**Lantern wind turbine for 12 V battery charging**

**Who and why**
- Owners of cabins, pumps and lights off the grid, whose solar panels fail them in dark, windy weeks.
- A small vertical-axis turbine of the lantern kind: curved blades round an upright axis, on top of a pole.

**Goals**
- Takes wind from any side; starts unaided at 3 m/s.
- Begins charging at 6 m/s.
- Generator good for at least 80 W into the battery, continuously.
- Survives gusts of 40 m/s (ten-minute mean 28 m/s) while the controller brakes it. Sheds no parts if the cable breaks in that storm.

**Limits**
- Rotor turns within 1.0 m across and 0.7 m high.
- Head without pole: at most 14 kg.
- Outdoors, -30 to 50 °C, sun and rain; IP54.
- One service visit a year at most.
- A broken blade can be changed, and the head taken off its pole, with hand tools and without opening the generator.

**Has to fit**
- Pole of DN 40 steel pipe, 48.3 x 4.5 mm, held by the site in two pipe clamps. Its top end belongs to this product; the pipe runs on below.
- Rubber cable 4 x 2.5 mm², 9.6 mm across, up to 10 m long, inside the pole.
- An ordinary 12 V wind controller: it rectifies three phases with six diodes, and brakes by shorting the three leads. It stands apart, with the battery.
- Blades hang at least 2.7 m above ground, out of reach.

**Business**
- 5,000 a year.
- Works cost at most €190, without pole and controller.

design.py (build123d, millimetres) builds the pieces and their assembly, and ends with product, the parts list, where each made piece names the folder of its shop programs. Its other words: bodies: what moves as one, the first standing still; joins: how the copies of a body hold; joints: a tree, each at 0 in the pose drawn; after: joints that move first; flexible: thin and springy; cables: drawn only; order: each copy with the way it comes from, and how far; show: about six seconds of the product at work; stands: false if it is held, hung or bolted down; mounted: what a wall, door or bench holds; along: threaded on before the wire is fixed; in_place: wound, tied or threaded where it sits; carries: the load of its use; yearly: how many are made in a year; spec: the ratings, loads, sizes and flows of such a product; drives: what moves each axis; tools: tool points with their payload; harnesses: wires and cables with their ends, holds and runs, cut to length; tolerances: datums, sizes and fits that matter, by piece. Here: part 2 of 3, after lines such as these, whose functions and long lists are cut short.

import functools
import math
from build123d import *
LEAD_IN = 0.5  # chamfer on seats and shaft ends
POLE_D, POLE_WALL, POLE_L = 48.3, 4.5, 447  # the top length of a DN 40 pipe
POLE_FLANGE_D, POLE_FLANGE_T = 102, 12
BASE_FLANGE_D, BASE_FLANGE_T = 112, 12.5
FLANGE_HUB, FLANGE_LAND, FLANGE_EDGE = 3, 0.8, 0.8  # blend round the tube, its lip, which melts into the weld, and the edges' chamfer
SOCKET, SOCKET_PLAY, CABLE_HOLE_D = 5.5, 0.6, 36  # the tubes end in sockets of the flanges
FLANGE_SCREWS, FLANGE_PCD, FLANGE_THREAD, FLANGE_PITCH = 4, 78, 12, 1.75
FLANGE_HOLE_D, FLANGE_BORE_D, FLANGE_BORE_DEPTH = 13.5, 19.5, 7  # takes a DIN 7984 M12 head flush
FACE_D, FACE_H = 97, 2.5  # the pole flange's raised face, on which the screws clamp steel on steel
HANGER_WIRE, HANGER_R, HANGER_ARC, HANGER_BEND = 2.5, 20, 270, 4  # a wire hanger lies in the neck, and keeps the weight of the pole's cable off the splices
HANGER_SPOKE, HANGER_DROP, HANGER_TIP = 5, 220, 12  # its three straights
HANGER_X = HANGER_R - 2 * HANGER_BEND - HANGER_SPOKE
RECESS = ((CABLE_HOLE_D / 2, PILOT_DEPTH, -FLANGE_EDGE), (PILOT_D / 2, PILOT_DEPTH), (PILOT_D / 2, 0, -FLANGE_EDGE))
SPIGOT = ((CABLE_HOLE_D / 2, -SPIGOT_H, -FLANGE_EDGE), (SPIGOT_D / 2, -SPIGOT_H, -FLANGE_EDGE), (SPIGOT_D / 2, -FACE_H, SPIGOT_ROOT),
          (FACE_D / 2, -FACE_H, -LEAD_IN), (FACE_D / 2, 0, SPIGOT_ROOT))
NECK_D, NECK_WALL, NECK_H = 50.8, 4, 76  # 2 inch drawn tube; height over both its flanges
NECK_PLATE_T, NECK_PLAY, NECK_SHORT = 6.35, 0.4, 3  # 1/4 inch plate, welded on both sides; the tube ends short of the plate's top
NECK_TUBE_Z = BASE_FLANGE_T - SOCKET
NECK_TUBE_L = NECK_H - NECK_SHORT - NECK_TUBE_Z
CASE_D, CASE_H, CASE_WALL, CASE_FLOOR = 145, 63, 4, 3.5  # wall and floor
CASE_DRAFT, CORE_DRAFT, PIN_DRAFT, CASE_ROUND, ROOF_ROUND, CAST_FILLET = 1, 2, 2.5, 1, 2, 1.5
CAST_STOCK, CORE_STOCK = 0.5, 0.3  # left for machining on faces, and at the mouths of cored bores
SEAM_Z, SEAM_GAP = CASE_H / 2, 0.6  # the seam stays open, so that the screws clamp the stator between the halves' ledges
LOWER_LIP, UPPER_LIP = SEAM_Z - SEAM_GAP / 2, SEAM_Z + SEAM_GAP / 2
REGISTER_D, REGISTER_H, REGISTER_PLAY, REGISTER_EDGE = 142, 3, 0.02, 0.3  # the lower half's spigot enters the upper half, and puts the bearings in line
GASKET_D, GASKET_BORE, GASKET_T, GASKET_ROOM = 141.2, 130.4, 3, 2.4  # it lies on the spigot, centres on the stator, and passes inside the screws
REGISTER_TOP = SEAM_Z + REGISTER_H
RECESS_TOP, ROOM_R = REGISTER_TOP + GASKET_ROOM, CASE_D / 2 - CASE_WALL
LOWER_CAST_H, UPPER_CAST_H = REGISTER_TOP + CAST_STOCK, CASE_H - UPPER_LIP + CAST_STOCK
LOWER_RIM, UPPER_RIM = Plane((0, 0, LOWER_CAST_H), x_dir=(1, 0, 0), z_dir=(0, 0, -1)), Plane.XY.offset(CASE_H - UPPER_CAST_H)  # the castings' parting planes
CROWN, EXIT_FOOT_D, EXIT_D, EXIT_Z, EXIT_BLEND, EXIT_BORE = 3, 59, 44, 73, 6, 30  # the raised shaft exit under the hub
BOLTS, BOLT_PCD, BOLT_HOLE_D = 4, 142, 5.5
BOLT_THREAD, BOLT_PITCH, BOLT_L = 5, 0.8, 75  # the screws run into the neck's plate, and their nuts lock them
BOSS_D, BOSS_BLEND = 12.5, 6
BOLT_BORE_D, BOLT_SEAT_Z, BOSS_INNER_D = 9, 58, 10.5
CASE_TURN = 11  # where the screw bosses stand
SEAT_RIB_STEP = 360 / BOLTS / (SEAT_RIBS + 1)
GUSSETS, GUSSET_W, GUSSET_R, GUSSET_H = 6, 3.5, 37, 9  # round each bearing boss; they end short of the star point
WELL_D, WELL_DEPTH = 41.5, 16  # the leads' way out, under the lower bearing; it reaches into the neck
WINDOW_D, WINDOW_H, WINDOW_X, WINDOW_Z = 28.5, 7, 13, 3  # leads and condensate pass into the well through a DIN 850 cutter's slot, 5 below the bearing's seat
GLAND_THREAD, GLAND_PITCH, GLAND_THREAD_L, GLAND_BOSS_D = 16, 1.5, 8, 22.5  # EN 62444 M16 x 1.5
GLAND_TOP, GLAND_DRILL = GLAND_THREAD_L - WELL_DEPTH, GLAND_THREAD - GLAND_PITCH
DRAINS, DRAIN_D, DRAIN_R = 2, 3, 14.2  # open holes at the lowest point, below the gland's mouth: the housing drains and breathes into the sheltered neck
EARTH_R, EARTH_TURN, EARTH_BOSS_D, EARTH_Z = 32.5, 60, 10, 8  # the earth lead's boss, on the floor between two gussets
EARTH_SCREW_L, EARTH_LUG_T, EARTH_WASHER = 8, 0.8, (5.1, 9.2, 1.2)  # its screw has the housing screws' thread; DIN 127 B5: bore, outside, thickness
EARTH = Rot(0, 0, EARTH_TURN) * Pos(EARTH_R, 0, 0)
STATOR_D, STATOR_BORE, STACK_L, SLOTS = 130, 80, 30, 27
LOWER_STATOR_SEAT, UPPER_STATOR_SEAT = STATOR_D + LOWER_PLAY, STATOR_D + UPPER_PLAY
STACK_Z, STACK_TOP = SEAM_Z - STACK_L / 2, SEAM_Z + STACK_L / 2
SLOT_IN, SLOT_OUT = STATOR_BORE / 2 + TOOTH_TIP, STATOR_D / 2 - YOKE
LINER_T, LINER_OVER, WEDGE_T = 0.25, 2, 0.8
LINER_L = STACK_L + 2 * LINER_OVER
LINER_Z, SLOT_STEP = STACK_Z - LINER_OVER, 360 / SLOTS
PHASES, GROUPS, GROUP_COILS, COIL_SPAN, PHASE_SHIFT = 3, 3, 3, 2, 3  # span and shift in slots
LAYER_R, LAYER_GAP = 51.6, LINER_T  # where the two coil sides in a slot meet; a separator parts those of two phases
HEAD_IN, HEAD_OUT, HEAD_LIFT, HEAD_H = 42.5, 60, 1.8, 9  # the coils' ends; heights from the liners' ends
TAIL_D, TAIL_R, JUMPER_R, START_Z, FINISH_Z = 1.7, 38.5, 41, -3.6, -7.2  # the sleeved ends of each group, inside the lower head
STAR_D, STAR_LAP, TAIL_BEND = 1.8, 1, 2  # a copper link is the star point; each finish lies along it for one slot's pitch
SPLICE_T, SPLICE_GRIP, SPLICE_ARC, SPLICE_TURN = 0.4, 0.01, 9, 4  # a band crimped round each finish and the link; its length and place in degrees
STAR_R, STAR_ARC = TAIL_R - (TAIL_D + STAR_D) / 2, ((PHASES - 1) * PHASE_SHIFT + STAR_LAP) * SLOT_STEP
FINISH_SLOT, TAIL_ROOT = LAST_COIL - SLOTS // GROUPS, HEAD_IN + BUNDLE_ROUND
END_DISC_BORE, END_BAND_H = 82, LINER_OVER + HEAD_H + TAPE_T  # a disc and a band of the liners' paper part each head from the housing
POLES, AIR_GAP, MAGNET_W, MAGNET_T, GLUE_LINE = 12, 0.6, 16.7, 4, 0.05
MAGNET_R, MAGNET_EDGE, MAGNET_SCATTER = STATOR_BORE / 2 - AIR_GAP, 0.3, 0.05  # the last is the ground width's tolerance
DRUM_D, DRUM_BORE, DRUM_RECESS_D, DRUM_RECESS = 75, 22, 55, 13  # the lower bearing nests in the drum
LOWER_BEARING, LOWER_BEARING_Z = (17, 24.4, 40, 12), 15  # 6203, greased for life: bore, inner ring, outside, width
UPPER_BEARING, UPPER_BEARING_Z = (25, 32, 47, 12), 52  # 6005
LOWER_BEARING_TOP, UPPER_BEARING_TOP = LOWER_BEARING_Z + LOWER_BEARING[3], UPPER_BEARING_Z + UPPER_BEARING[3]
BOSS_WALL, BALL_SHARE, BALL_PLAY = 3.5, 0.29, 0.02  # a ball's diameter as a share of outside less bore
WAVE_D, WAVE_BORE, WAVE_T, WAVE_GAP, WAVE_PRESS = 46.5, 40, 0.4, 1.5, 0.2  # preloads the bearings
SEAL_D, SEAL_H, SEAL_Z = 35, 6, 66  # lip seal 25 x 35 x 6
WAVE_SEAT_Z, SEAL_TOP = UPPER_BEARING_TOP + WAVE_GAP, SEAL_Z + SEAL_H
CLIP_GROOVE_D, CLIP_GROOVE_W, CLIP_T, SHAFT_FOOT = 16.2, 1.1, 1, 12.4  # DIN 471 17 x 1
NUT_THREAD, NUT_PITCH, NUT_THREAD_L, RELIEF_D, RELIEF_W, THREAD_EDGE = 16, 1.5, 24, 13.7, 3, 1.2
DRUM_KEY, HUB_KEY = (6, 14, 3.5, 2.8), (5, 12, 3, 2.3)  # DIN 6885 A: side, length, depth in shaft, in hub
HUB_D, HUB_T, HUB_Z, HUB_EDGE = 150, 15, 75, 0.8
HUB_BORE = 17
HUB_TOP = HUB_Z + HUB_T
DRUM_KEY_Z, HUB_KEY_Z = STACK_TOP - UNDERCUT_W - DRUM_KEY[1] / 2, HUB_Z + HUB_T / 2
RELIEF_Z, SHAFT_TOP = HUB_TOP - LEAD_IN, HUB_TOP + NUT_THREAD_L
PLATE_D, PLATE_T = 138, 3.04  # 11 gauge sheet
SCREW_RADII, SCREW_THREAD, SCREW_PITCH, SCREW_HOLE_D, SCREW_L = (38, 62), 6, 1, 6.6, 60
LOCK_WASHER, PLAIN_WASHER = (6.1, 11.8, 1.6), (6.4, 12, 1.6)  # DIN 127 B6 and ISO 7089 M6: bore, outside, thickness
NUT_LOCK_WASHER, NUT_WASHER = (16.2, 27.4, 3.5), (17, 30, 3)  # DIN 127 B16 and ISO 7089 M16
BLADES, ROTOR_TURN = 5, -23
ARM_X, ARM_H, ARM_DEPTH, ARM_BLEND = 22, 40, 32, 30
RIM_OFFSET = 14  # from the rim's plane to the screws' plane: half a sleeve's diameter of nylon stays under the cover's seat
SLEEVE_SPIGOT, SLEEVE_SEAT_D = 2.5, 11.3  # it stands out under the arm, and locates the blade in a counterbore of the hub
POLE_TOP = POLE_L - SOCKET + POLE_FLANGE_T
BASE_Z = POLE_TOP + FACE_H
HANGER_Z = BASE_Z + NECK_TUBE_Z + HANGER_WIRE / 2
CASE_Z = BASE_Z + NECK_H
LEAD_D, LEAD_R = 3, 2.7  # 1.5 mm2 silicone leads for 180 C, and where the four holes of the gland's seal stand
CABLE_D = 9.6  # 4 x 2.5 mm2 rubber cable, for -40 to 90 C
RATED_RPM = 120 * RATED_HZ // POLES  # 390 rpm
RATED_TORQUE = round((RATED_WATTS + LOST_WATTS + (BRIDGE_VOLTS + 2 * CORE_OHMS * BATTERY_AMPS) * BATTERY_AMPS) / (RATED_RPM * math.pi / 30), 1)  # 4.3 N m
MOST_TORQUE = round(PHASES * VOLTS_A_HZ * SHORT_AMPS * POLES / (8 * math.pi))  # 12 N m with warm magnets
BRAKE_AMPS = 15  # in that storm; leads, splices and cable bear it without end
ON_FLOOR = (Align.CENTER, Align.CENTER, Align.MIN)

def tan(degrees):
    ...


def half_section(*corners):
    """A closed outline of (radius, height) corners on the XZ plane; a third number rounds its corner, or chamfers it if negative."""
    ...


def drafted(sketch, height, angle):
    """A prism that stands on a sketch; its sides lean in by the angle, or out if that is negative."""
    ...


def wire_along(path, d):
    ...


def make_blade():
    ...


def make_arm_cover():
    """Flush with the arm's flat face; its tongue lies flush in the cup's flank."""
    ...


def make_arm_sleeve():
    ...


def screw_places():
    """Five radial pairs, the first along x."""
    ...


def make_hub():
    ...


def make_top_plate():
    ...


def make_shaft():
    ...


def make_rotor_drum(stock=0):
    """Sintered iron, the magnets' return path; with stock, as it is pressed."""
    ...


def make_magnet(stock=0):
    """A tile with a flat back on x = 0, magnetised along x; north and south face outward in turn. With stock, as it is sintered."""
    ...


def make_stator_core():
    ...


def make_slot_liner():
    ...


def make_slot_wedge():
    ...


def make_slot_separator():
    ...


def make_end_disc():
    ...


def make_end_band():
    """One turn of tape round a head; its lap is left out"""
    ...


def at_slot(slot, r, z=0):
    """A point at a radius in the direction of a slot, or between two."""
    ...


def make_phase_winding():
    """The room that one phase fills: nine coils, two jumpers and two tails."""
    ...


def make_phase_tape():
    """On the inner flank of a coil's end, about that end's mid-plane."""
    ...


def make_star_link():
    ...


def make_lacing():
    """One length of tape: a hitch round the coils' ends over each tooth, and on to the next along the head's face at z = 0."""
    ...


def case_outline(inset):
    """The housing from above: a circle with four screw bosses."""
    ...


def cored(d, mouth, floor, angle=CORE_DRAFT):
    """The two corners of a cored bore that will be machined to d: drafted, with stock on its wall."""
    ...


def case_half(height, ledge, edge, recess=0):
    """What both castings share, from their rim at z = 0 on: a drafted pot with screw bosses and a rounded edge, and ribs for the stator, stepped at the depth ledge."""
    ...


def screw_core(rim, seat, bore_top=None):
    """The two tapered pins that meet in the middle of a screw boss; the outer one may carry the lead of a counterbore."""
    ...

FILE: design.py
def braced(section, boss, foot):
    """The round middle of a housing, with drafted gussets round its bearing boss; they rise from the plane foot, which lies in the metal."""
    with BuildSketch() as outline:
        with Locations((boss - 1, 0)):
            Rectangle(GUSSET_R - boss + 2, GUSSET_W, align=(Align.MIN, Align.CENTER))
    wall = drafted(outline.sketch, GUSSET_H + 1, 2 * CORE_DRAFT)
    with BuildPart() as web:
        add(wall)
        split(bisect_by=Plane((GUSSET_R, 0, 0), z_dir=(-GUSSET_H, 0, boss - 1 - GUSSET_R)))
    with BuildPart() as middle:
        revolve(section, Axis.Z)
        with Locations(foot):
            with PolarLocations(0, GUSSETS, 180 / GUSSETS):
                add(web.part)
        fillet(middle.edges(Select.NEW), CASE_ROUND)
    return middle.part


@functools.cache
def lower_casting():
    """The lower housing as it leaves the die."""
    boss, well, ledge, sump = LOWER_BEARING[2] / 2 + BOSS_WALL, WELL_D / 2, LOWER_BEARING_Z + CAST_STOCK, CASE_FLOOR - WELL_DEPTH
    slope, lap = tan(CORE_DRAFT), GUSSET_R + CASE_WALL
    (mouth, seat), (gland_mouth, gland_end) = cored(LOWER_BEARING[2], LOWER_BEARING_TOP, ledge, PIN_DRAFT), cored(GLAND_DRILL, GLAND_TOP, -WELL_DEPTH, 2 * CORE_DRAFT)
    # the bearing's boss, the well under it, and the gland's boss in the well's floor
    section = half_section(
        (lap, 0), (lap, CASE_FLOOR), (boss + (LOWER_BEARING_TOP - CASE_FLOOR) * slope, CASE_FLOOR, CAST_FILLET), (boss, LOWER_BEARING_TOP, CASE_ROUND),
        mouth, (*seat, CASE_ROUND), (well - CASE_FLOOR + ledge * slope, ledge), (well - CASE_FLOOR + sump * slope, sump, CASE_ROUND),
        (GLAND_BOSS_D / 2 + CORE_STOCK, sump, CASE_ROUND), (GLAND_BOSS_D / 2, GLAND_TOP, CASE_ROUND), gland_mouth, gland_end,
        (well - WELL_DEPTH * slope, -WELL_DEPTH, CAST_FILLET), (well, 0, CASE_ROUND))
    pot, pins = case_half(LOWER_CAST_H, REGISTER_TOP - STACK_Z, CASE_ROUND), screw_core(LOWER_CAST_H, 0)
    middle, (pin_mouth, pin_end) = braced(section, boss, Plane.XY.offset(CASE_FLOOR - 1)), cored(BOLT_THREAD - BOLT_PITCH, EARTH_Z, 0, 2 * CORE_DRAFT)
    earth_foot = EARTH_BOSS_D / 2 + (EARTH_Z - CASE_FLOOR) * 2 * slope
    earth_boss = half_section((0, CASE_FLOOR), (earth_foot, CASE_FLOOR), (EARTH_BOSS_D / 2, EARTH_Z, LEAD_IN), (0, EARTH_Z))
    earth_boss, earth_pin = (revolve(outline, Axis.Z) for outline in (earth_boss, half_section((0, EARTH_Z), pin_mouth, pin_end, (0, 0))))
    with BuildPart() as casting:
        with Locations(LOWER_RIM):
            add(pot)
        Hole(lap - 1)
        add(middle)
        with Locations(EARTH):
            add(earth_boss)
            fillet(casting.edges(Select.LAST).group_by(Axis.Z)[0], CASE_ROUND)
            add(earth_pin, mode=Mode.SUBTRACT)
        with PolarLocations(BOLT_PCD / 2, BOLTS):
            add(pins, mode=Mode.SUBTRACT)
    return casting.part


def seat_cut(d, mouth, floor, edge=LEAD_IN):
    """A bored seat with a lead-in, from its mouth to its shoulder."""
    return [(d / 2 + edge, mouth), (d / 2, mouth + math.copysign(edge, floor - mouth)), (d / 2, floor)]


# From the seam inward: the lower half's spigot, and the upper half's recess with the stator's seat.
REGISTER = ((REGISTER_D - REGISTER_PLAY) / 2 - REGISTER_EDGE, REGISTER_TOP), *[((REGISTER_D - REGISTER_PLAY) / 2, z) for z in (REGISTER_TOP - REGISTER_EDGE, LOWER_LIP)]
UPPER_SEATS = (*seat_cut(REGISTER_D, UPPER_LIP, RECESS_TOP, REGISTER_EDGE), *seat_cut(UPPER_STATOR_SEAT, RECESS_TOP, STACK_TOP))


def make_lower_housing():
    casting = lower_casting()
    shoulder = half_section((CASE_D, REGISTER_TOP), *REGISTER, (CASE_D, LOWER_LIP))
    stator_seat = half_section((HEAD_OUT, REGISTER_TOP), *seat_cut(LOWER_STATOR_SEAT, REGISTER_TOP, STACK_Z), (HEAD_OUT, STACK_Z))
    bearing_seat = half_section((0, LOWER_BEARING_TOP), *seat_cut(LOWER_BEARING[2], LOWER_BEARING_TOP, LOWER_BEARING_Z), (0, LOWER_BEARING_Z))
    with BuildPart() as housing:
        add(casting)
        split(bisect_by=Plane.XY.offset(REGISTER_TOP), keep=Keep.BOTTOM)
        revolve(shoulder, Axis.Z, mode=Mode.SUBTRACT)
        revolve(stator_seat, Axis.Z, mode=Mode.SUBTRACT)
        revolve(bearing_seat, Axis.Z, mode=Mode.SUBTRACT)
        Hole(GLAND_THREAD / 2)
        with BuildSketch(Plane.XY.offset(WINDOW_Z)):
            SlotCenterPoint((WINDOW_X / 2, 0), (WINDOW_X, 0), WINDOW_D)
        extrude(amount=WINDOW_H, mode=Mode.SUBTRACT)
        with PolarLocations(DRAIN_R, DRAINS):
            Hole(DRAIN_D / 2)
        with Locations(EARTH):
            Hole(BOLT_THREAD / 2)
        with PolarLocations(BOLT_PCD / 2, BOLTS):
            Hole(BOLT_HOLE_D / 2)
    return housing.part


@functools.cache
def upper_casting():
    """The upper housing as it leaves the die: its roof is crowned to shed rain."""
    boss, ceiling, eaves = UPPER_BEARING[2] / 2 + BOSS_WALL, CASE_H - CASE_FLOOR, (BOLT_PCD - BOSS_D) / 2
    bearing = cored(UPPER_BEARING[2], UPPER_BEARING_Z, WAVE_SEAT_Z - CAST_STOCK, PIN_DRAFT)
    seal = cored(SEAL_D, WAVE_SEAT_Z - CAST_STOCK, SEAL_TOP - CAST_STOCK, 2 * CORE_DRAFT)
    section = half_section(
        bearing[0], (boss, UPPER_BEARING_Z, CASE_ROUND), (boss + LEAD_IN, ceiling + CROWN, CAST_FILLET), (HEAD_OUT, ceiling), (HEAD_OUT + 1, ceiling),
        (eaves, CASE_H), (EXIT_FOOT_D / 2, CASE_H + CROWN, EXIT_BLEND), (EXIT_D / 2, EXIT_Z, CAST_FILLET),
        *cored(EXIT_BORE, SEAL_TOP - CAST_STOCK, EXIT_Z, 4 * CORE_DRAFT)[::-1], (*seal[1], CASE_ROUND), seal[0], (*bearing[1], CASE_ROUND))
    roof = braced(section, boss, Plane((0, 0, ceiling + CROWN + 1), x_dir=(1, 0, 0), z_dir=(0, 0, -1)))
    pot = case_half(UPPER_CAST_H, STACK_TOP - UPPER_LIP, ROOF_ROUND, RECESS_TOP - UPPER_LIP)
    pins = screw_core(CASE_H - UPPER_CAST_H, BOLT_SEAT_Z + CAST_STOCK, CASE_H)
    with BuildPart() as casting:
        with Locations(UPPER_RIM):
            add(pot)
        Hole(HEAD_OUT + LEAD_IN)
        add(roof)
        with PolarLocations(BOLT_PCD / 2, BOLTS):
            add(pins, mode=Mode.SUBTRACT)
    return casting.part


UPPER_BORES = (*seat_cut(UPPER_BEARING[2], UPPER_BEARING_Z, WAVE_SEAT_Z), *seat_cut(SEAL_D, WAVE_SEAT_Z, SEAL_TOP), (EXIT_BORE / 2, SEAL_TOP), (EXIT_BORE / 2, EXIT_Z))


def make_upper_housing():
    casting = upper_casting()
    stator_seat = half_section((HEAD_OUT, UPPER_LIP), *UPPER_SEATS, (HEAD_OUT, STACK_TOP))
    bores = half_section((0, UPPER_BEARING_Z), *UPPER_BORES, (0, EXIT_Z))
    with BuildPart() as housing:
        add(casting)
        split(bisect_by=Plane.XY.offset(UPPER_LIP))
        revolve(stator_seat, Axis.Z, mode=Mode.SUBTRACT)
        revolve(bores, Axis.Z, mode=Mode.SUBTRACT)
        with Locations((0, 0, CASE_H)):
            with PolarLocations(BOLT_PCD / 2, BOLTS):
                CounterBoreHole(BOLT_HOLE_D / 2, BOLT_BORE_D / 2, CASE_H - BOLT_SEAT_Z)
    return housing.part


def gasket_outline():
    """A circle with a notch for each screw."""
    with BuildSketch() as outline:
        Circle(GASKET_D / 2)
        with PolarLocations(BOLT_PCD / 2, BOLTS):
            Circle(BOLT_HOLE_D / 2, mode=Mode.SUBTRACT)
        fillet(outline.vertices(), CASE_ROUND)
    return outline.sketch


def make_housing_gasket():
    outline = gasket_outline()
    with BuildPart() as gasket:
        extrude(outline, GASKET_T, dir=(0, 0, 1))
        Hole(GASKET_BORE / 2)
    return gasket.part


# ================================================================ neck and pole
def flange_section(d, thickness, tube_d, pilot):
    """A weld-on flange with its joint face on z = 0: the corners of its pilot, a socket for the tube, and a blend round it."""
    socket, top = (tube_d + SOCKET_PLAY) / 2, thickness + FLANGE_HUB
    return half_section(
        *pilot, (d / 2, 0, -FLANGE_EDGE), (d / 2, thickness, -FLANGE_EDGE), (socket + FLANGE_LAND, thickness, FLANGE_HUB - LEAD_IN),
        (socket + FLANGE_LAND, top), (socket, top), (socket, thickness - SOCKET), (CABLE_HOLE_D / 2, thickness - SOCKET))


def make_neck_plate():
    outline = case_outline(LEAD_IN)
    with BuildPart() as plate:
        with BuildSketch():
            add(outline)
            Circle((NECK_D + NECK_PLAY) / 2, mode=Mode.SUBTRACT)
        extrude(amount=NECK_PLATE_T)
        with PolarLocations(BOLT_PCD / 2, BOLTS):
            Hole(BOLT_THREAD / 2)
    return plate.part


def make_neck_tube():
    with BuildPart() as tube:
        Cylinder(NECK_D / 2, NECK_TUBE_L, align=ON_FLOOR)
        Hole(NECK_D / 2 - NECK_WALL)
    return tube.part


def make_base_flange():
    section = flange_section(BASE_FLANGE_D, BASE_FLANGE_T, NECK_D, RECESS)
    with BuildPart() as flange:
        revolve(section, Axis.Z)
        with Locations((0, 0, BASE_FLANGE_T)):
            with PolarLocations(FLANGE_PCD / 2, FLANGE_SCREWS):
                CounterBoreHole(FLANGE_HOLE_D / 2, FLANGE_BORE_D / 2, FLANGE_BORE_DEPTH)
    return flange.part


def make_pole_flange():
    section = flange_section(POLE_FLANGE_D, POLE_FLANGE_T, POLE_D, SPIGOT)
    with BuildPart() as flange:
        revolve(section, Axis.Z)
        with PolarLocations(FLANGE_PCD / 2, FLANGE_SCREWS):
            Hole(FLANGE_THREAD / 2)
    return flange.part


def make_pole():
    with BuildPart() as pole:
        Cylinder(POLE_D / 2, POLE_L, align=ON_FLOOR)
        Hole(POLE_D / 2 - POLE_WALL)
    return pole.part


def make_cable_hanger():
    """An open ring about the z axis, a spoke, and a leg down past the splices; its hook keeps the cable's ties from slipping off."""
    with BuildLine() as path:
        ring = CenterArc((0, 0), HANGER_R, -HANGER_ARC, HANGER_ARC)
        inward = JernArc(ring @ 1, ring % 1, HANGER_BEND, 90)
        spoke = Line(inward @ 1, inward @ 1 - Vector(HANGER_SPOKE, 0, 0))
        knee = TangentArc(spoke @ 1, spoke @ 1 - Vector(HANGER_BEND, 0, HANGER_BEND), tangent=spoke % 1)
        leg = Line(knee @ 1, knee @ 1 - Vector(0, 0, HANGER_DROP))
        hook = TangentArc(leg @ 1, leg @ 1 + Vector(2 * HANGER_BEND, 0, 0), tangent=leg % 1)
        Line(hook @ 1, hook @ 1 + Vector(0, 0, HANGER_TIP))
    return wire_along(path.wire(), HANGER_WIRE)


# ================================================================ bought parts
def make_cap_screw(d, length, head_d, head_h, key):
    section = half_section((0, -length), (d / 2, -length, -0.6), (d / 2, 0), (head_d / 2, 0), (head_d / 2, head_h, -head_h / 12), (0, head_h))
    with BuildPart() as screw:
        revolve(section, Axis.Z)
        with BuildSketch(Plane.XY.offset(head_h)):
            RegularPolygon(key / 2, 6, major_radius=False)
        extrude(amount=-0.55 * head_h, mode=Mode.SUBTRACT)
    return screw.part


def make_earth_screw():
    """ISO 7380 M5."""
    section = half_section((0, -EARTH_SCREW_L), (BOLT_THREAD / 2, -EARTH_SCREW_L, -0.6), (BOLT_THREAD / 2, 0), (4.75, 0), (4.75, 0.45), (3.1, 2.75, 2.5), (0, 2.75))
    with BuildPart() as screw:
        revolve(section, Axis.Z)
        with BuildSketch(Plane.XY.offset(2.75)):
            RegularPolygon(1.5, 6, major_radius=False)
        extrude(amount=-1.6, mode=Mode.SUBTRACT)
    return screw.part


def hexagon(flats, height):
    """A hexagon with both ends chamfered."""
    cone = half_section((0, 0), (flats / 2 - 0.1, 0), (0.6 * flats, 0.07 * flats), (0.6 * flats, height - 0.07 * flats), (flats / 2 - 0.1, height), (0, height))
    with BuildPart() as blank:
        with BuildSketch():
            RegularPolygon(flats / 2, 6, major_radius=False)
        extrude(amount=height)
        revolve(cone, Axis.Z, mode=Mode.INTERSECT)
    return blank.part


def make_housing_nut():
    """ISO 4032 M5."""
    blank = hexagon(8, 4.7)
    with BuildPart() as nut:
        add(blank)
        Hole(BOLT_THREAD / 2)
    return nut.part


def make_dome_nut():
    """DIN 1587 M16 x 1.5."""
    blank, dome = hexagon(24, 12.8), half_section((0, 12.8), (11.4, 12.8), (11.4, 32, 11), (0, 32))
    with BuildPart() as nut:
        add(blank)
        revolve(dome, Axis.Z)
        Cylinder(NUT_THREAD / 2, 19.2, align=ON_FLOOR, mode=Mode.SUBTRACT)
    return nut.part


def make_washer(bore, outside, thickness, gap=0):
    """A plain washer; with a gap, a split lock washer pressed flat."""
    with BuildPart() as washer:
        with BuildSketch():
            Circle(outside / 2)
            Circle(bore / 2, mode=Mode.SUBTRACT)
            if gap:
                Rectangle(outside, gap, align=(Align.MAX, Align.CENTER), mode=Mode.SUBTRACT)
        extrude(amount=thickness)
    return washer.part


def make_inner_ring(bore, ring, outside, width):
    section = half_section((bore / 2, 0, 0.6), (ring / 2, 0), (ring / 2, width), (bore / 2, width, 0.6))
    with BuildPart() as inner:
        revolve(section, Axis.Z)
        with Locations((0, 0, width / 2)):
            Torus((bore + outside) / 4, BALL_SHARE * (outside - bore) / 2, mode=Mode.SUBTRACT)
    return inner.part


def make_outer_ring(bore, ring, outside, width):
    """The outer ring with its two seals, and its balls as one ring that runs in the inner ring's groove."""
    section = half_section((ring / 2 + BALL_PLAY, 0), (outside / 2, 0, 0.6), (outside / 2, width, 0.6), (ring / 2 + BALL_PLAY, width))
    with BuildPart() as outer:
        revolve(section, Axis.Z)
        with Locations((0, 0, width / 2)):
            Torus((bore + outside) / 4, BALL_SHARE * (outside - bore) / 2 - BALL_PLAY)
        with Locations((0, 0, 0), (0, 0, width)):
            Cylinder((outside - ring + bore) / 2, 0.6, mode=Mode.SUBTRACT)
    return outer.part


def make_wave_washer():
    """Three waves, drawn a little higher than they sit."""
    swing = (WAVE_GAP + WAVE_PRESS - WAVE_T) / 2
    turns = [math.radians(angle) for angle in range(0, 360, 15)]
    edges = [Edge.make_spline([(d / 2 * math.cos(t), d / 2 * math.sin(t), swing * (1 + math.cos(3 * t))) for t in turns], periodic=True) for d in (WAVE_BORE, WAVE_D)]
    with BuildPart() as washer:
        add(Solid.extrude(Face.make_surface_from_curves(*edges), (0, 0, WAVE_T)))
    return washer.part


def make_shaft_seal():
    """The lip is drawn a little into the shaft. It is slid on over a fitting sleeve, which covers thread, keyseat and shoulder."""
    lip, outside = UPPER_BEARING[0] / 2 - 0.15, SEAL_D / 2 + 0.04
    section = half_section(
        (outside, 0), (outside, SEAL_H, -LEAD_IN), (lip + 1, SEAL_H), (lip + 1, 3.5), (lip, 1.8), (lip, 1.4), (lip + 0.8, 0.6),
        (lip + 2, 0.6), (lip + 2, SEAL_H - 1.5), (outside - 1.5, SEAL_H - 1.5), (outside - 1.5, 0))
    with BuildPart() as seal:
        revolve(section, Axis.Z)
    return seal.part


def make_circlip():
    with BuildPart() as clip:
        with BuildSketch():
            with Locations((0.4, 0)):
                Circle(10)
            with Locations((-10, 2.6), (-10, -2.6)):
                Circle(2)
                Circle(0.85, mode=Mode.SUBTRACT)
            Circle(CLIP_GROOVE_D / 2, mode=Mode.SUBTRACT)
            Rectangle(15, 1.6, align=(Align.MAX, Align.CENTER), mode=Mode.SUBTRACT)
        extrude(amount=CLIP_T)
    return clip.part


def make_key(side, length):
    with BuildPart() as key:
        with BuildSketch(Plane.YZ):
            SlotOverall(length, side, rotation=90)
        extrude(amount=side)
    return key.part


def make_cable_gland():
    """Drawn tightened; its seal has a hole for each lead."""
    section = half_section(
        (5, -GLAND_THREAD_L), (GLAND_THREAD / 2, -GLAND_THREAD_L), (GLAND_THREAD / 2, 0), (7.6, 0), (7.6, 5.5), (10.6, 5.5),
        (10.6, 19.5), (7.6, 25), (5, 25), (5, 23), (0, 23), (0, 15), (5, 15))
    with BuildPart() as gland:
        revolve(section, Axis.Z)
        with BuildSketch():
            RegularPolygon(9.5, 6, major_radius=False)
            Circle(5, mode=Mode.SUBTRACT)
        extrude(amount=3.5)
        with PolarLocations(LEAD_R, PHASES + 1, 45):
            Hole(LEAD_D / 2)
    return gland.part


def make_star_splice():
    """Drawn crimped on its two wires."""
    with BuildPart() as splice:
        with BuildSketch(Plane.XZ):
            with Locations(((STAR_R + TAIL_R) / 2, 0)):
                SlotCenterToCenter(TAIL_R - STAR_R, STAR_D + 2 * SPLICE_T)
            for r, d in (STAR_R, STAR_D), (TAIL_R, TAIL_D):
                with Locations((r, 0)):
                    Circle(d / 2 - SPLICE_GRIP, mode=Mode.SUBTRACT)
        revolve(axis=Axis.Z, revolution_arc=SPLICE_ARC)
    return splice.part


# ================================================================ assembly
CASE = Pos(0, 0, CASE_Z) * Rot(0, 0, CASE_TURN)
ROTOR = Pos(0, 0, CASE_Z) * Rot(0, 0, ROTOR_TURN)
FLANGE_TURN = CASE_TURN + 180 / FLANGE_SCREWS  # the key swings between the housing screws
FLANGE = Rot(0, 0, FLANGE_TURN)
START_SLOTS = (-PHASE_SHIFT, 0, PHASE_SHIFT)  # of U, V and W, round the leads' way out
STAR_TURN = (START_SLOTS[0] + FINISH_SLOT) * SLOT_STEP


def around(count, radius=0, z=0):
    return [Rot(0, 0, 360 / count * k) * Pos(radius, 0, z) for k in range(count)]


BLADE_PLACES = [ROTOR * place * Pos(0, RIM_OFFSET, 0) * Rot(90, 0, 0) for place in around(BLADES, z=HUB_TOP + ARM_H / 2)]

if __name__ == "__main__":
    blade, cover, sleeve = make_blade(), make_arm_cover(), make_arm_sleeve()
    magnet, liner, wedge = make_magnet(), make_slot_liner(), make_slot_wedge()
    phase, lacing, splice = make_phase_winding(), make_lacing(), make_star_splice()
    separator, phase_tape, end_band, end_disc = make_slot_separator(), make_phase_tape(), make_end_band(), make_end_disc()
    blade_screw = make_cap_screw(SCREW_THREAD, SCREW_L, 10, 6, 5)
    plain_washer, lock_washer = make_washer(*PLAIN_WASHER), make_washer(*LOCK_WASHER, gap=0.8)
    housing_screw, housing_nut = make_cap_screw(BOLT_THREAD, BOLT_L, 8.5, 5, 4), make_housing_nut()
    flange_screw = make_cap_screw(FLANGE_THREAD, 20, 18, 7, 8)
    plate_top = HUB_TOP + ARM_H + PLATE_T
    assembly = Compound(children=[
        Location() * make_pole(),  # Pole-1
        FLANGE * Pos(0, 0, POLE_TOP) * Rot(180, 0, 0) * make_pole_flange(),  # Pole flange-1
        Pos(0, 0, HANGER_Z) * make_cable_hanger(),  # Cable hanger-1
        FLANGE * Pos(0, 0, BASE_Z) * make_base_flange(),  # Base flange-1
        *[FLANGE * place * flange_screw for place in around(FLANGE_SCREWS, FLANGE_PCD / 2, BASE_Z + BASE_FLANGE_T - FLANGE_BORE_DEPTH)],  # Flange screw
        Pos(0, 0, BASE_Z + NECK_TUBE_Z) * make_neck_tube(),  # Neck tube-1
        CASE * Pos(0, 0, -NECK_PLATE_T) * make_neck_plate(),  # Neck plate-1
        CASE * make_lower_housing(),  # Lower housing-1
        CASE * Pos(0, 0, (REGISTER_TOP + RECESS_TOP - GASKET_T) / 2) * make_housing_gasket(),  # Housing gasket-1
        CASE * make_upper_housing(),  # Upper housing-1
        *[CASE * place * housing_screw for place in around(BOLTS, BOLT_PCD / 2, BOLT_SEAT_Z)],  # Housing screw
        *[CASE * place * Rot(180, 0, 0) * housing_nut for place in around(BOLTS, BOLT_PCD / 2, -NECK_PLATE_T)],  # Housing nut
        CASE * Pos(0, 0, -WELL_DEPTH) * Rot(180, 0, 0) * make_cable_gland(),  # Cable gland-1
        CASE * EARTH * Pos(0, 0, EARTH_Z + EARTH_LUG_T) * make_washer(*EARTH_WASHER, gap=0.8),  # Earth lock washer-1
        CASE * EARTH * Pos(0, 0, EARTH_Z + EARTH_LUG_T + EARTH_WASHER[2]) * make_earth_screw(),  # Earth screw-1
        CASE * Pos(0, 0, STACK_Z) * make_stator_core(),  # Stator core-1
        *[CASE * place * liner for place in around(SLOTS, SLOT_OUT, LINER_Z)],  # Slot liner
        *[CASE * place * wedge for place in around(SLOTS, SLOT_IN, LINER_Z)],  # Slot wedge
        *[CASE * Pos(0, 0, LINER_Z) * Rot(0, 0, slot * SLOT_STEP) * phase for slot in START_SLOTS],  # Phase winding
        *[CASE * place * Rot(0, 90, 0) * separator for place in around(SLOTS // PHASE_SHIFT, LAYER_R - LAYER_GAP / 2, SEAM_Z)],  # Slot separator
        *[CASE * place * phase_tape for way in (-1, 1) for place in around(SLOTS, z=SEAM_Z + way * (LINER_L + HEAD_LIFT + HEAD_H) / 2)],  # Phase tape
        CASE * Pos(0, 0, LINER_Z + FINISH_Z) * Rot(0, 0, STAR_TURN) * make_star_link(),  # Star link-1
        *[CASE * Pos(0, 0, LINER_Z + FINISH_Z) * Rot(0, 0, (slot + FINISH_SLOT) * SLOT_STEP + SPLICE_TURN) * splice for slot in START_SLOTS],  # Star splice
        CASE * Pos(0, 0, LINER_Z - HEAD_H) * Rot(180, 0, 0) * lacing,  # Lacing-1
        CASE * Pos(0, 0, LINER_Z + LINER_L + HEAD_H) * lacing,  # Lacing-2
        *[CASE * Pos(0, 0, z) * end_band for z in (STACK_Z - END_BAND_H, STACK_TOP)],  # End band
        *[CASE * Pos(0, 0, z) * end_disc for z in (STACK_Z - END_BAND_H - LINER_T, STACK_TOP + END_BAND_H)],  # End disc
        CASE * Pos(0, 0, LOWER_BEARING_Z) * make_outer_ring(*LOWER_BEARING),  # Lower bearing outer ring-1
        CASE * Pos(0, 0, UPPER_BEARING_Z) * make_outer_ring(*UPPER_BEARING),  # Upper bearing outer ring-1
        CASE * Pos(0, 0, UPPER_BEARING_TOP - WAVE_PRESS / 2) * make_wave_washer(),  # Wave washer-1
        CASE * Pos(0, 0, SEAL_Z) * make_shaft_seal(),  # Shaft seal-1
        ROTOR * make_shaft(),  # Shaft-1
        ROTOR * Pos(0, 0, LOWER_BEARING_Z) * make_inner_ring(*LOWER_BEARING),  # Lower bearing inner ring-1
        ROTOR * Pos(0, 0, UPPER_BEARING_Z) * make_inner_ring(*UPPER_BEARING),  # Upper bearing inner ring-1
        ROTOR * Pos(0, 0, LOWER_BEARING_Z - CLIP_T) * make_circlip(),  # Circlip-1
        ROTOR * Pos(DRUM_BORE / 2 - DRUM_KEY[2], 0, DRUM_KEY_Z) * make_key(*DRUM_KEY[:2]),  # Drum key-1
        ROTOR * Pos(0, 0, STACK_Z) * make_rotor_drum(),  # Rotor drum-1
        *[ROTOR * place * magnet for place in around(POLES, MAGNET_R - MAGNET_T, STACK_Z)],  # Magnet
        ROTOR * Pos(HUB_BORE / 2 - HUB_KEY[2], 0, HUB_KEY_Z) * make_key(*HUB_KEY[:2]),  # Hub key-1
        ROTOR * Pos(0, 0, HUB_Z) * make_hub(),  # Hub-1
        ROTOR * Pos(0, 0, HUB_TOP) * make_washer(*NUT_WASHER),  # Hub washer-1
        ROTOR * Pos(0, 0, HUB_TOP + NUT_WASHER[2]) * make_washer(*NUT_LOCK_WASHER, gap=2),  # Hub lock washer-1
        ROTOR * Pos(0, 0, HUB_TOP + NUT_WASHER[2] + NUT_LOCK_WASHER[2]) * make_dome_nut(),  # Dome nut-1
        *[place * blade for place in BLADE_PLACES],  # Blade
        *[place * cover for place in BLADE_PLACES],  # Arm cover
        *[ROTOR * Pos(0, 0, HUB_TOP - SLEEVE_SPIGOT) * place * sleeve for place in screw_places()],  # Arm sleeve
        ROTOR * Pos(0, 0, HUB_TOP + ARM_H) * make_top_plate(),  # Top plate-1
        *[ROTOR * Pos(0, 0, plate_top) * place * plain_washer for place in screw_places()],  # Plain washer
        *[ROTOR * Pos(0, 0, plate_top + PLAIN_WASHER[2]) * place * lock_washer for place in screw_places()],  # Lock washer
        *[ROTOR * Pos(0, 0, plate_top + PLAIN_WASHER[2] + LOCK_WASHER[2]) * place * blade_screw for place in screw_places()],  # Blade screw
    ])


def copies(name, count):
    return [f"{name}-{k + 1}" for k in range(count)]


def in_case(x, y, z):
    """A point of the generator, in the product's frame."""
    return list((CASE * Pos(x, y, z)).position)


def on_blade(x, z):
    """A point at half height of the first blade, in the product's frame."""
    return list((BLADE_PLACES[0] * Pos(x, 0, z)).position)


def on_seat(d, z0, z1):
    """A point in the middle of a round seat's skin; in the housings it lies on a rib."""
    return list((Rot(0, 0, 2 * SEAT_RIB_STEP) * Pos(d / 2, 0, (z0 + z1) / 2)).position)


def on_face(d, z):
    """A point of a shoulder."""
    return on_seat(d, z, z)


def heading(angle):
    return [math.cos(math.radians(angle)), math.sin(math.radians(angle)), 0]


def tapped(d, pitch, places, start, end):
    return [{"male": False, "d": d, "pitch": pitch, "from": [p.position.X, p.position.Y, start], "to": [p.position.X, p.position.Y, end]} for p in places]


UP, DOWN = [0, 0, 1], [0, 0, -1]
COILS = {(start + group * SLOTS // GROUPS + k * COIL_SPAN) % SLOTS: f"Phase winding-{phase}"
         for phase, start in enumerate(START_SLOTS, 1) for group in range(GROUPS) for k in range(GROUP_COILS)}  # whose coil starts in each slot
TIES = {name: [HANGER_X - (HANGER_WIRE + CABLE_D) / 2, HANGER_BEND, HANGER_Z - HANGER_BEND - HANGER_DROP + up] for name, up in (("upper tie", 25), ("lower tie", 0))}
LEAD_Z, WINDOW_MID, SEAL_MID = LINER_Z + START_Z, WINDOW_Z + WINDOW_H / 2, -WELL_DEPTH - 19
JOINT_X, JOINT_R, JOINT_Z, JACKET_Z = -3, 4.5, 380, 310  # the splices hang a hand's width under the base flange, beside the hanger's leg
# Each lead: its colour, the way it leaves its terminal, its place across the window, the angle of its hole in the gland's seal, and its free length up to there
LEADS = {"U": ("brown", 85, -7.5, 225, 80), "V": ("black", 180, -2, 315, 75), "W": ("grey", -80, 3, 45, 85), "PE": ("green-yellow", -45, 8, 135, 75)}
LEAD_AMPS = {net: 0 if net == "PE" else BRAKE_AMPS for net in LEADS}
JOINTS = {net: list((Pos(JOINT_X, 0, JOINT_Z) * Rot(0, 0, CASE_TURN + lead[3]) * Pos(JOINT_R, 0, 0)).position) for net, lead in LEADS.items()}
RED, WHITE = "#e21c24 plastic", "#f1f2f5 paint"

product = {
    "name": "Lantern vertical axis wind turbine",
    "yearly": 5000,
    "pieces": {
        "Blade": {"folder": "blade", "material": "PA6-GF30", "finish": RED},  # blade and cover are of a grade stabilised against sunlight
        "Arm cover": {"folder": "arm_cover", "material": "PA6-GF30", "finish": RED},
        "Arm sleeve": {"folder": "arm_sleeve", "material": "stainless steel 304", "finish": "stainless steel"},
        "Hub": {"folder": "hub", "material": "aluminium 6061-T6", "finish": "aluminium", "threads": tapped(SCREW_THREAD, SCREW_PITCH, screw_places(), HUB_T, 0)},
        "Top plate": {"folder": "top_plate", "material": "stainless steel 304", "finish": "stainless steel"},
        "Shaft": {"folder": "shaft", "material": "stainless steel 420", "finish": "stainless steel",  # rain reaches the hub's seat and the seal's track
                  "threads": [{"male": True, "d": NUT_THREAD, "pitch": NUT_PITCH, "from": [0, 0, SHAFT_TOP], "to": [0, 0, RELIEF_Z + RELIEF_W]}]},
        "Rotor drum": {"folder": "rotor_drum", "material": "sintered steel", "finish": "blackened steel"},
        "Magnet": {"folder": "magnet", "material": "magnet NdFeB", "finish": "nickel"},
        "Stator core": {"folder": "stator_core", "material": "electrical steel M400-50A", "finish": "steel"},
        "Slot liner": {"folder": "slot_liner", "material": "aramid paper", "finish": "#ece6d2 plastic"},
        "Slot wedge": {"folder": "slot_wedge", "material": "G10 laminate", "finish": "#b9c27a plastic"},
        "Slot separator": {"folder": "slot_separator", "material": "aramid paper", "finish": "#ece6d2 plastic"},
        "End disc": {"folder": "end_disc", "material": "aramid paper", "finish": "#ece6d2 plastic"},
        "Phase winding": {"folder": "phase_winding", "material": "copper winding", "finish": "copper"},
        "Star link": {"folder": "star_link", "material": "copper ETP", "finish": "copper"},  # it lies in a glass sleeve with its splices
        "Lower housing": {"folder": "lower_housing", "material": "aluminium A380", "finish": WHITE,
                          "threads": tapped(GLAND_THREAD, GLAND_PITCH, [Location()], -WELL_DEPTH, GLAND_TOP) + tapped(BOLT_THREAD, BOLT_PITCH, [EARTH], EARTH_Z, 0)},
        "Upper housing": {"folder": "upper_housing", "material": "aluminium A380", "finish": WHITE},
        "Housing gasket": {"folder": "housing_gasket", "material": "rubber EPDM", "finish": "grey rubber"},  # drawn as cut, not as squeezed
        "Neck plate": {"folder": "neck_plate", "material": "mild steel S235", "finish": "zinc steel",
                       "threads": tapped(BOLT_THREAD, BOLT_PITCH, around(BOLTS, BOLT_PCD / 2), NECK_PLATE_T, 0)},
        "Neck tube": {"folder": "neck_tube", "material": "mild steel S235", "finish": "zinc steel"},
        "Base flange": {"folder": "base_flange", "material": "mild steel S235", "finish": "zinc steel"},
        "Pole flange": {"folder": "pole_flange", "material": "mild steel S235", "finish": WHITE,
                        "threads": tapped(FLANGE_THREAD, FLANGE_PITCH, around(FLANGE_SCREWS, FLANGE_PCD / 2), -FACE_H, POLE_FLANGE_T)},
        "Pole": {"folder": "pole", "material": "mild steel S235", "finish": WHITE},
        "Cable hanger": {"folder": "cable_hanger", "material": "stainless steel 304", "finish": "stainless steel"},
        "Lacing": {"bought": "braided aramid lacing tape 2 x 0.3, class H", "material": "fabric", "finish": "white plastic", "flexible": True},
        "Phase tape": {"bought": "self-adhesive aramid paper tape 6 x 0.13, class H", "material": "aramid paper", "finish": "#ece6d2 plastic", "flexible": True},
        "End band": {"bought": "self-adhesive aramid paper tape 0.25, slit to 11.3, class H", "material": "aramid paper", "finish": "#ece6d2 plastic", "flexible": True},
        "Star splice": {"bought": "serrated splice band for enamelled wire 6 x 0.4, tinned", "material": "brass C260", "finish": "tin"},
        "Blade screw": {"bought": "ISO4762 M6x60", "finish": "stainless steel"},  # 7 N m, greased
        "Plain washer": {"bought": "ISO7089 M6", "finish": "stainless steel"},
        "Lock washer": {"bought": "spring lock washer DIN 127 B6, stainless", "material": "stainless steel 304", "finish": "stainless steel"},
        "Hub washer": {"bought": "ISO7089 M16", "finish": "stainless steel"},
        "Hub lock washer": {"bought": "spring lock washer DIN 127 B16, stainless", "material": "stainless steel 304", "finish": "stainless steel"},
        "Dome nut": {"bought": "DIN1587 M16x1.5", "finish": "stainless steel"},  # 60 N m
        "Hub key": {"bought": "parallel key DIN 6885 A 5x5x12, stainless", "material": "stainless steel 316", "finish": "stainless steel"},
        "Drum key": {"bought": "parallel key DIN 6885 A 6x6x14", "material": "steel C45", "finish": "steel"},
        "Circlip": {"bought": "circlip DIN 471 17x1", "material": "spring steel", "finish": "blackened steel", "flexible": True},
        # Each bearing is one unit, listed as its two rings, and is ordered as 2RZ C3. Its seals don't touch, so that the rotor starts in a light wind; the shaft seal keeps the weather out.
        **{f"{place} bearing {ring} ring": {"bought": f"BEARING {size}", "material": "bearing steel 100Cr6", "finish": "steel"}
           for place, size in (("Lower", 6203), ("Upper", 6005)) for ring in ("inner", "outer")},
        "Wave washer": {"bought": "wave washer for a 47 mm bearing seat, 3 mm free height", "material": "spring steel", "finish": "blackened steel", "flexible": True},
        "Shaft seal": {"bought": "radial shaft seal 25x35x6 NBR, low-friction grease type KC", "material": "rubber NBR", "finish": "black rubber"},  # with a steel ring and a dust lip, greased; no garter spring, so that the rotor starts in a light wind
        "Housing screw": {"bought": "ISO4762 M5x75", "finish": "black zinc flake"},  # 4 N m
        "Housing nut": {"bought": "ISO4032 M5", "finish": "zinc steel"},
        "Earth screw": {"bought": "ISO7380 M5x8", "finish": "zinc steel"},  # 2 N m
        "Earth lock washer": {"bought": "spring lock washer DIN 127 B5, zinc-plated", "material": "spring steel", "finish": "zinc steel"},
        "Cable gland": {"bought": "cable gland M16x1.5 with a seal for 4 leads of 3 mm", "material": "PA6", "finish": "black plastic",
                        "threads": [{"male": True, "d": GLAND_THREAD, "pitch": GLAND_PITCH, "from": [0, 0, 0], "to": [0, 0, -GLAND_THREAD_L]}]},
        "Flange screw": {"bought": "low head socket screw DIN 7984 M12x20, thread lock", "material": "bolt steel 23MnB4", "finish": "zinc steel",  # 40 N m
                         "threads": [{"male": True, "d": FLANGE_THREAD, "pitch": FLANGE_PITCH, "from": [0, 0, 0], "to": [0, 0, -20]}]},
    },
    "bodies": {
        "frame": ["Pole-1"],
        "rotor": ["Shaft-1", "Lower bearing inner ring-1", "Upper bearing inner ring-1", "Circlip-1", "Drum key-1", "Rotor drum-1", *copies("Magnet", POLES),
                  "Hub key-1", "Hub-1", "Hub washer-1", "Hub lock washer-1", "Dome nut-1", *copies("Blade", BLADES), *copies("Arm cover", BLADES),
                  *copies("Arm sleeve", 2 * BLADES), "Top plate-1",
                  *copies("Plain washer", 2 * BLADES), *copies("Lock washer", 2 * BLADES), *copies("Blade screw", 2 * BLADES)],
    },
    "joins": [
        ["Pole flange-1", "Pole-1", "weld"], ["Neck tube-1", "Base flange-1", "weld"], ["Neck plate-1", "Neck tube-1", "weld"],  # MAG, all round; the plate on both sides
        ["Cable hanger-1", "Base flange-1", "rests"],  # the neck and the housing shut its ring in
        ["Stator core-1", "Lower housing-1", "glue"],  # for the heat's way, and against the magnets' pull while the rotor goes in; the housing screws then clamp it with 14 kN
        ["Shaft seal-1", "Upper housing-1", "press"],
        *[[name, "Stator core-1", "glue"] for name in copies("Slot liner", SLOTS) + copies("Slot wedge", SLOTS)],  # liners, wedges and coils are bonded by the stator's varnish
        *[[f"Phase winding-{k + 1}", f"Slot liner-{(start + group * SLOTS // GROUPS + side * COIL_SPAN) % SLOTS + 1}", "glue"]
          for k, start in enumerate(START_SLOTS) for group in range(GROUPS) for side in range(GROUP_COILS + 1)],
        *[[f"Star splice-{k + 1}", wire, "crimp"] for k in range(PHASES) for wire in (f"Phase winding-{k + 1}", "Star link-1")],
        *[[f"Slot separator-{k + 1}", COILS[k * PHASE_SHIFT], "glue"] for k in range(SLOTS // PHASE_SHIFT)],
        *[[f"Phase tape-{k + 1}", COILS[k % SLOTS], "glue"] for k in range(2 * SLOTS)],
        *[[band, name, "glue"] for band in copies("End band", 2) for name in copies("Phase winding", PHASES)],
        *[[f"End disc-{k}", f"Lacing-{k}", "glue"] for k in (1, 2)],
        *[[tape, name, "glue"] for tape in copies("Lacing", 2) for name in copies("Phase winding", PHASES)],  # tied, then set by the varnish
        ["Rotor drum-1", "Shaft-1", "press"], ["Lower bearing inner ring-1", "Shaft-1", "press"], ["Upper bearing inner ring-1", "Shaft-1", "press"],
        *[[name, "Rotor drum-1", "glue"] for name in copies("Magnet", POLES)],  # epoxy; a jig spaces them evenly while it cures
        # a two-part acrylic for nylon, whose glass beads set the bond line: on the ledge all round, the long rib and the ten skirts, and in the bosses
        *[[f"Arm cover-{k + 1}", f"Blade-{k + 1}", "glue"] for k in range(BLADES)],
        *[[f"Arm sleeve-{k + 1}", f"Blade-{k // 2 + 1}", "glue"] for k in range(2 * BLADES)],  # it cures on a jig with the hub's pitch
    ],
    # The wind turns the rotor clockwise as seen from above, the cups' backs leading.
    "joints": [{"name": "rotor", "type": "hinge", "on": "frame", "moves": "rotor", "at": [0, 0, CASE_Z + SEAM_Z], "axis": DOWN}],
    # Only the wind drives this axis. The generator is its load: it takes the rated torque, or the peak when its leads are shorted
    "drives": [{"joint": "rotor", "by": ["Stator core-1", "Rotor drum-1"], "rated": RATED_TORQUE, "peak": MOST_TORQUE, "speed": 6 * RATED_RPM, "brake": False}],
    "tools": [],  # it carries no work
    # One supply: the winding gives three phases of 5.9 A at 39 Hz, with 13 V between the lines; the wiring is sized for the 15 A of braking in a storm. Three single leads and an earth
    # lead from the housing's floor pass the window and the gland, and hang out of the neck. Sealed butt splices join them to the pole's cable, which is tied to the head's hanger
    # and goes on to the charge controller and the site's earth. The controller stands apart with the battery and its fuse. Masked faces and screws bond neck and pole to the housing.
    # Open lines have 20 V at the rated speed, and 49 V at 950 rpm, with magnets of 20 C.
    "harnesses": [{
        # The leads are soldered on at the bench, under glass sleeves. They are threaded one by one while the stator lies beside the pot, and the gland goes over them last.
        "name": "Generator leads", "after": "Cable gland-1",
        "ends": {**{net: {"on": f"Phase winding-{k + 1}", "by": "solder", "at": in_case(*at_slot(START_SLOTS[k], TAIL_R, LEAD_Z)),
                          "out": heading(CASE_TURN + LEADS[net][1]), "after": "Star splice-3"} for k, net in enumerate("UVW")},
                 "PE": {"on": "Earth screw-1", "by": "ring M5", "at": in_case(*(EARTH * Pos(0, 0, EARTH_Z)).position), "out": heading(CASE_TURN + LEADS["PE"][1]),
                        "row": UP, "after": "Earth screw-1"},
                 **{f"{net} tail": {"by": "splice", "at": at, "along": UP, "mates": f"Pole cable.{net}"} for net, at in JOINTS.items()}},
        "holds": {f"{net} seal": {"by": "Cable gland-1", "at": in_case(*Vector(LEAD_R, 0, SEAL_MID).rotate(Axis.Z, turn)), "along": DOWN} for net, (_, _, _, turn, _) in LEADS.items()},
        "runs": [[net, length, in_case(WELL_D / 2, across, WINDOW_MID), f"{net} seal", 125, f"{net} tail"] for net, (_, _, across, _, length) in LEADS.items()],
        "wires": [[net, f"{net}.1", f"{net} tail.1", f"1.5 mm2 {colour} silicone", LEAD_AMPS[net]] for net, (colour, *_) in LEADS.items()],
    }, {
        "name": "Pole cable", "after": "Blade screw-1",
        "ends": {**{net: {"by": "splice", "at": at, "along": DOWN, "mates": f"Generator leads.{net} tail"} for net, at in JOINTS.items()},
                 "jacket": {"by": "strip", "at": [*TIES["upper tie"][:2], JACKET_Z], "along": UP},
                 "down": {"by": "open", "at": [0, 0, 5], "out": UP}},  # no end: it runs on down the pole
        "holds": {name: {"tie": "Cable hanger-1", "at": at, "along": DOWN} for name, at in TIES.items()},
        "runs": [*[[net, 75, "jacket"] for net in LEADS], ["jacket", 45, "upper tie", 25, "lower tie", 238, "down"]],
        "wires": [[net, f"{net}.1", f"jacket.{pin}", f"2.5 mm2 {LEADS[net][0]} flex", LEAD_AMPS[net]] for pin, net in enumerate(LEADS, 1)],  # the cable's own cores, bared of its jacket
        "cables": [{"kind": "4x2.5 rubber cable", "d": CABLE_D, "from": "jacket", "to": "down",
                    "cores": [[net, str(pin), str(pin), LEADS[net][0], LEAD_AMPS[net]] for pin, net in enumerate(LEADS, 1)]}],
    }],
    "order": [
        {"put": ["Pole-1"]},
        {"put": ["Pole flange-1"], "from": UP, "travel": 20},  # pole and neck are coated after welding
        {"group": "neck", "steps": [
            {"put": ["Base flange-1"]},
            {"put": ["Neck tube-1"], "from": UP, "travel": 20},
            {"put": ["Neck plate-1"], "from": UP, "travel": 20},
            {"put": ["Cable hanger-1"], "from": UP, "travel": HANGER_DROP + NECK_H + 20}]},
        {"group": "stator", "steps": [
            {"put": ["Stator core-1"]},
            {"put": copies("Slot liner", SLOTS), "from": UP, "travel": 40},
            {"put": copies("Slot separator", SLOTS // PHASE_SHIFT), "from": UP, "travel": 40},  # each goes in between its slot's two coil sides
            *[{"put": [name], "in_place": "wound"} for name in copies("Phase winding", PHASES)],
            {"put": copies("Slot wedge", SLOTS), "from": UP, "travel": 50},
            {"put": copies("Phase tape", 2 * SLOTS)[:SLOTS], "from": DOWN, "travel": 10},
            {"put": copies("Phase tape", 2 * SLOTS)[SLOTS:], "from": UP, "travel": 10},
            *[{"put": [name], "in_place": "tied"} for name in copies("Lacing", 2)],
            *[{"put": [name], "in_place": "wound"} for name in copies("End band", 2)],
            {"put": ["End disc-1"], "from": DOWN, "travel": 10},
            {"put": ["End disc-2"], "from": UP, "travel": 10},
            {"put": ["Star link-1"], "from": DOWN, "travel": 10},
            *[{"put": [name], "in_place": "opened"} for name in copies("Star splice", PHASES)]]},  # a crimper closes each band round its wires, and the stator is then varnished
        {"group": "magnet rotor", "steps": [
            {"put": ["Shaft-1"]},
            {"put": ["Drum key-1"], "from": heading(ROTOR_TURN), "travel": 20},
            {"put": ["Rotor drum-1"], "from": DOWN, "travel": 45},
            {"put": copies("Magnet", POLES), "from": DOWN, "travel": 40},
            {"put": ["Lower bearing inner ring-1", "Lower bearing outer ring-1"], "from": DOWN, "travel": 25},
            {"put": ["Circlip-1"], "from": DOWN, "travel": 10},
            {"put": ["Upper bearing inner ring-1", "Upper bearing outer ring-1"], "from": UP, "travel": 70}]},
        {"group": "cover", "steps": [
            {"put": ["Upper housing-1"]},
            {"put": ["Shaft seal-1"], "from": DOWN, "travel": 50}]},
        {"group": "generator", "steps": [
            {"put": ["Lower housing-1"]},
            {"put": ["Earth lock washer-1"], "from": UP, "travel": 40},
            {"put": ["Earth screw-1"], "from": UP, "travel": 40},
            {"put": ["@stator"], "from": UP, "travel": 40},
            {"put": ["Cable gland-1"], "from": DOWN, "travel": 20},
            {"put": ["@magnet rotor"], "from": UP, "travel": 60},  # a guided ram holds the shaft in a collet, and keeps the magnets off the teeth
            {"put": ["Wave washer-1"], "from": UP, "travel": 60},
            {"put": ["Housing gasket-1"], "from": UP, "travel": 90},
            {"put": ["@cover"], "from": UP, "travel": 90},
            {"put": ["@neck"], "from": DOWN, "travel": 50},
            {"put": copies("Housing screw", BOLTS), "from": UP, "travel": 90},
            {"put": copies("Housing nut", BOLTS), "from": DOWN, "travel": 20},
            {"put": ["Hub key-1"], "from": heading(ROTOR_TURN), "travel": 20},
            {"put": ["Hub-1"], "from": UP, "travel": 45},
            {"put": ["Hub washer-1"], "from": UP, "travel": 30},
            {"put": ["Hub lock washer-1"], "from": UP, "travel": 30},
            {"put": ["Dome nut-1"], "from": UP, "travel": 30}]},
        *[{"group": f"blade {k + 1}", "steps": [
            {"put": [f"Blade-{k + 1}"]},
            {"put": [f"Arm cover-{k + 1}"], "from": heading(ROTOR_TURN + 360 / BLADES * k + 90), "travel": 20},
            {"put": [f"Arm sleeve-{2 * k + 1}", f"Arm sleeve-{2 * k + 2}"], "from": DOWN, "travel": 50}]} for k in range(BLADES)],
        {"group": "head", "steps": [  # on the ground; a set of blades is matched by weight
            {"put": ["@generator"]},
            *[{"put": [f"@blade {k + 1}"], "from": UP, "travel": 50} for k in range(BLADES)],
            {"put": ["Top plate-1"], "from": UP, "travel": 30},
            {"put": copies("Plain washer", 2 * BLADES), "from": UP, "travel": 20},
            {"put": copies("Lock washer", 2 * BLADES), "from": UP, "travel": 20},
            {"put": copies("Blade screw", 2 * BLADES), "from": UP, "travel": 70}]},
        # The pole lies on a trestle, its cable drawn out of its top. That is spliced on and tied to the hanger in the open, and both go in with the head.
        {"put": ["@head"], "from": UP, "travel": HANGER_DROP + 20},
        *[{"put": [f"Flange screw-{k + 1}"], "path": [[0, 0, 30], [70 * v for v in heading(FLANGE_TURN + 360 / FLANGE_SCREWS * k)]]} for k in range(FLANGE_SCREWS)],
    ],
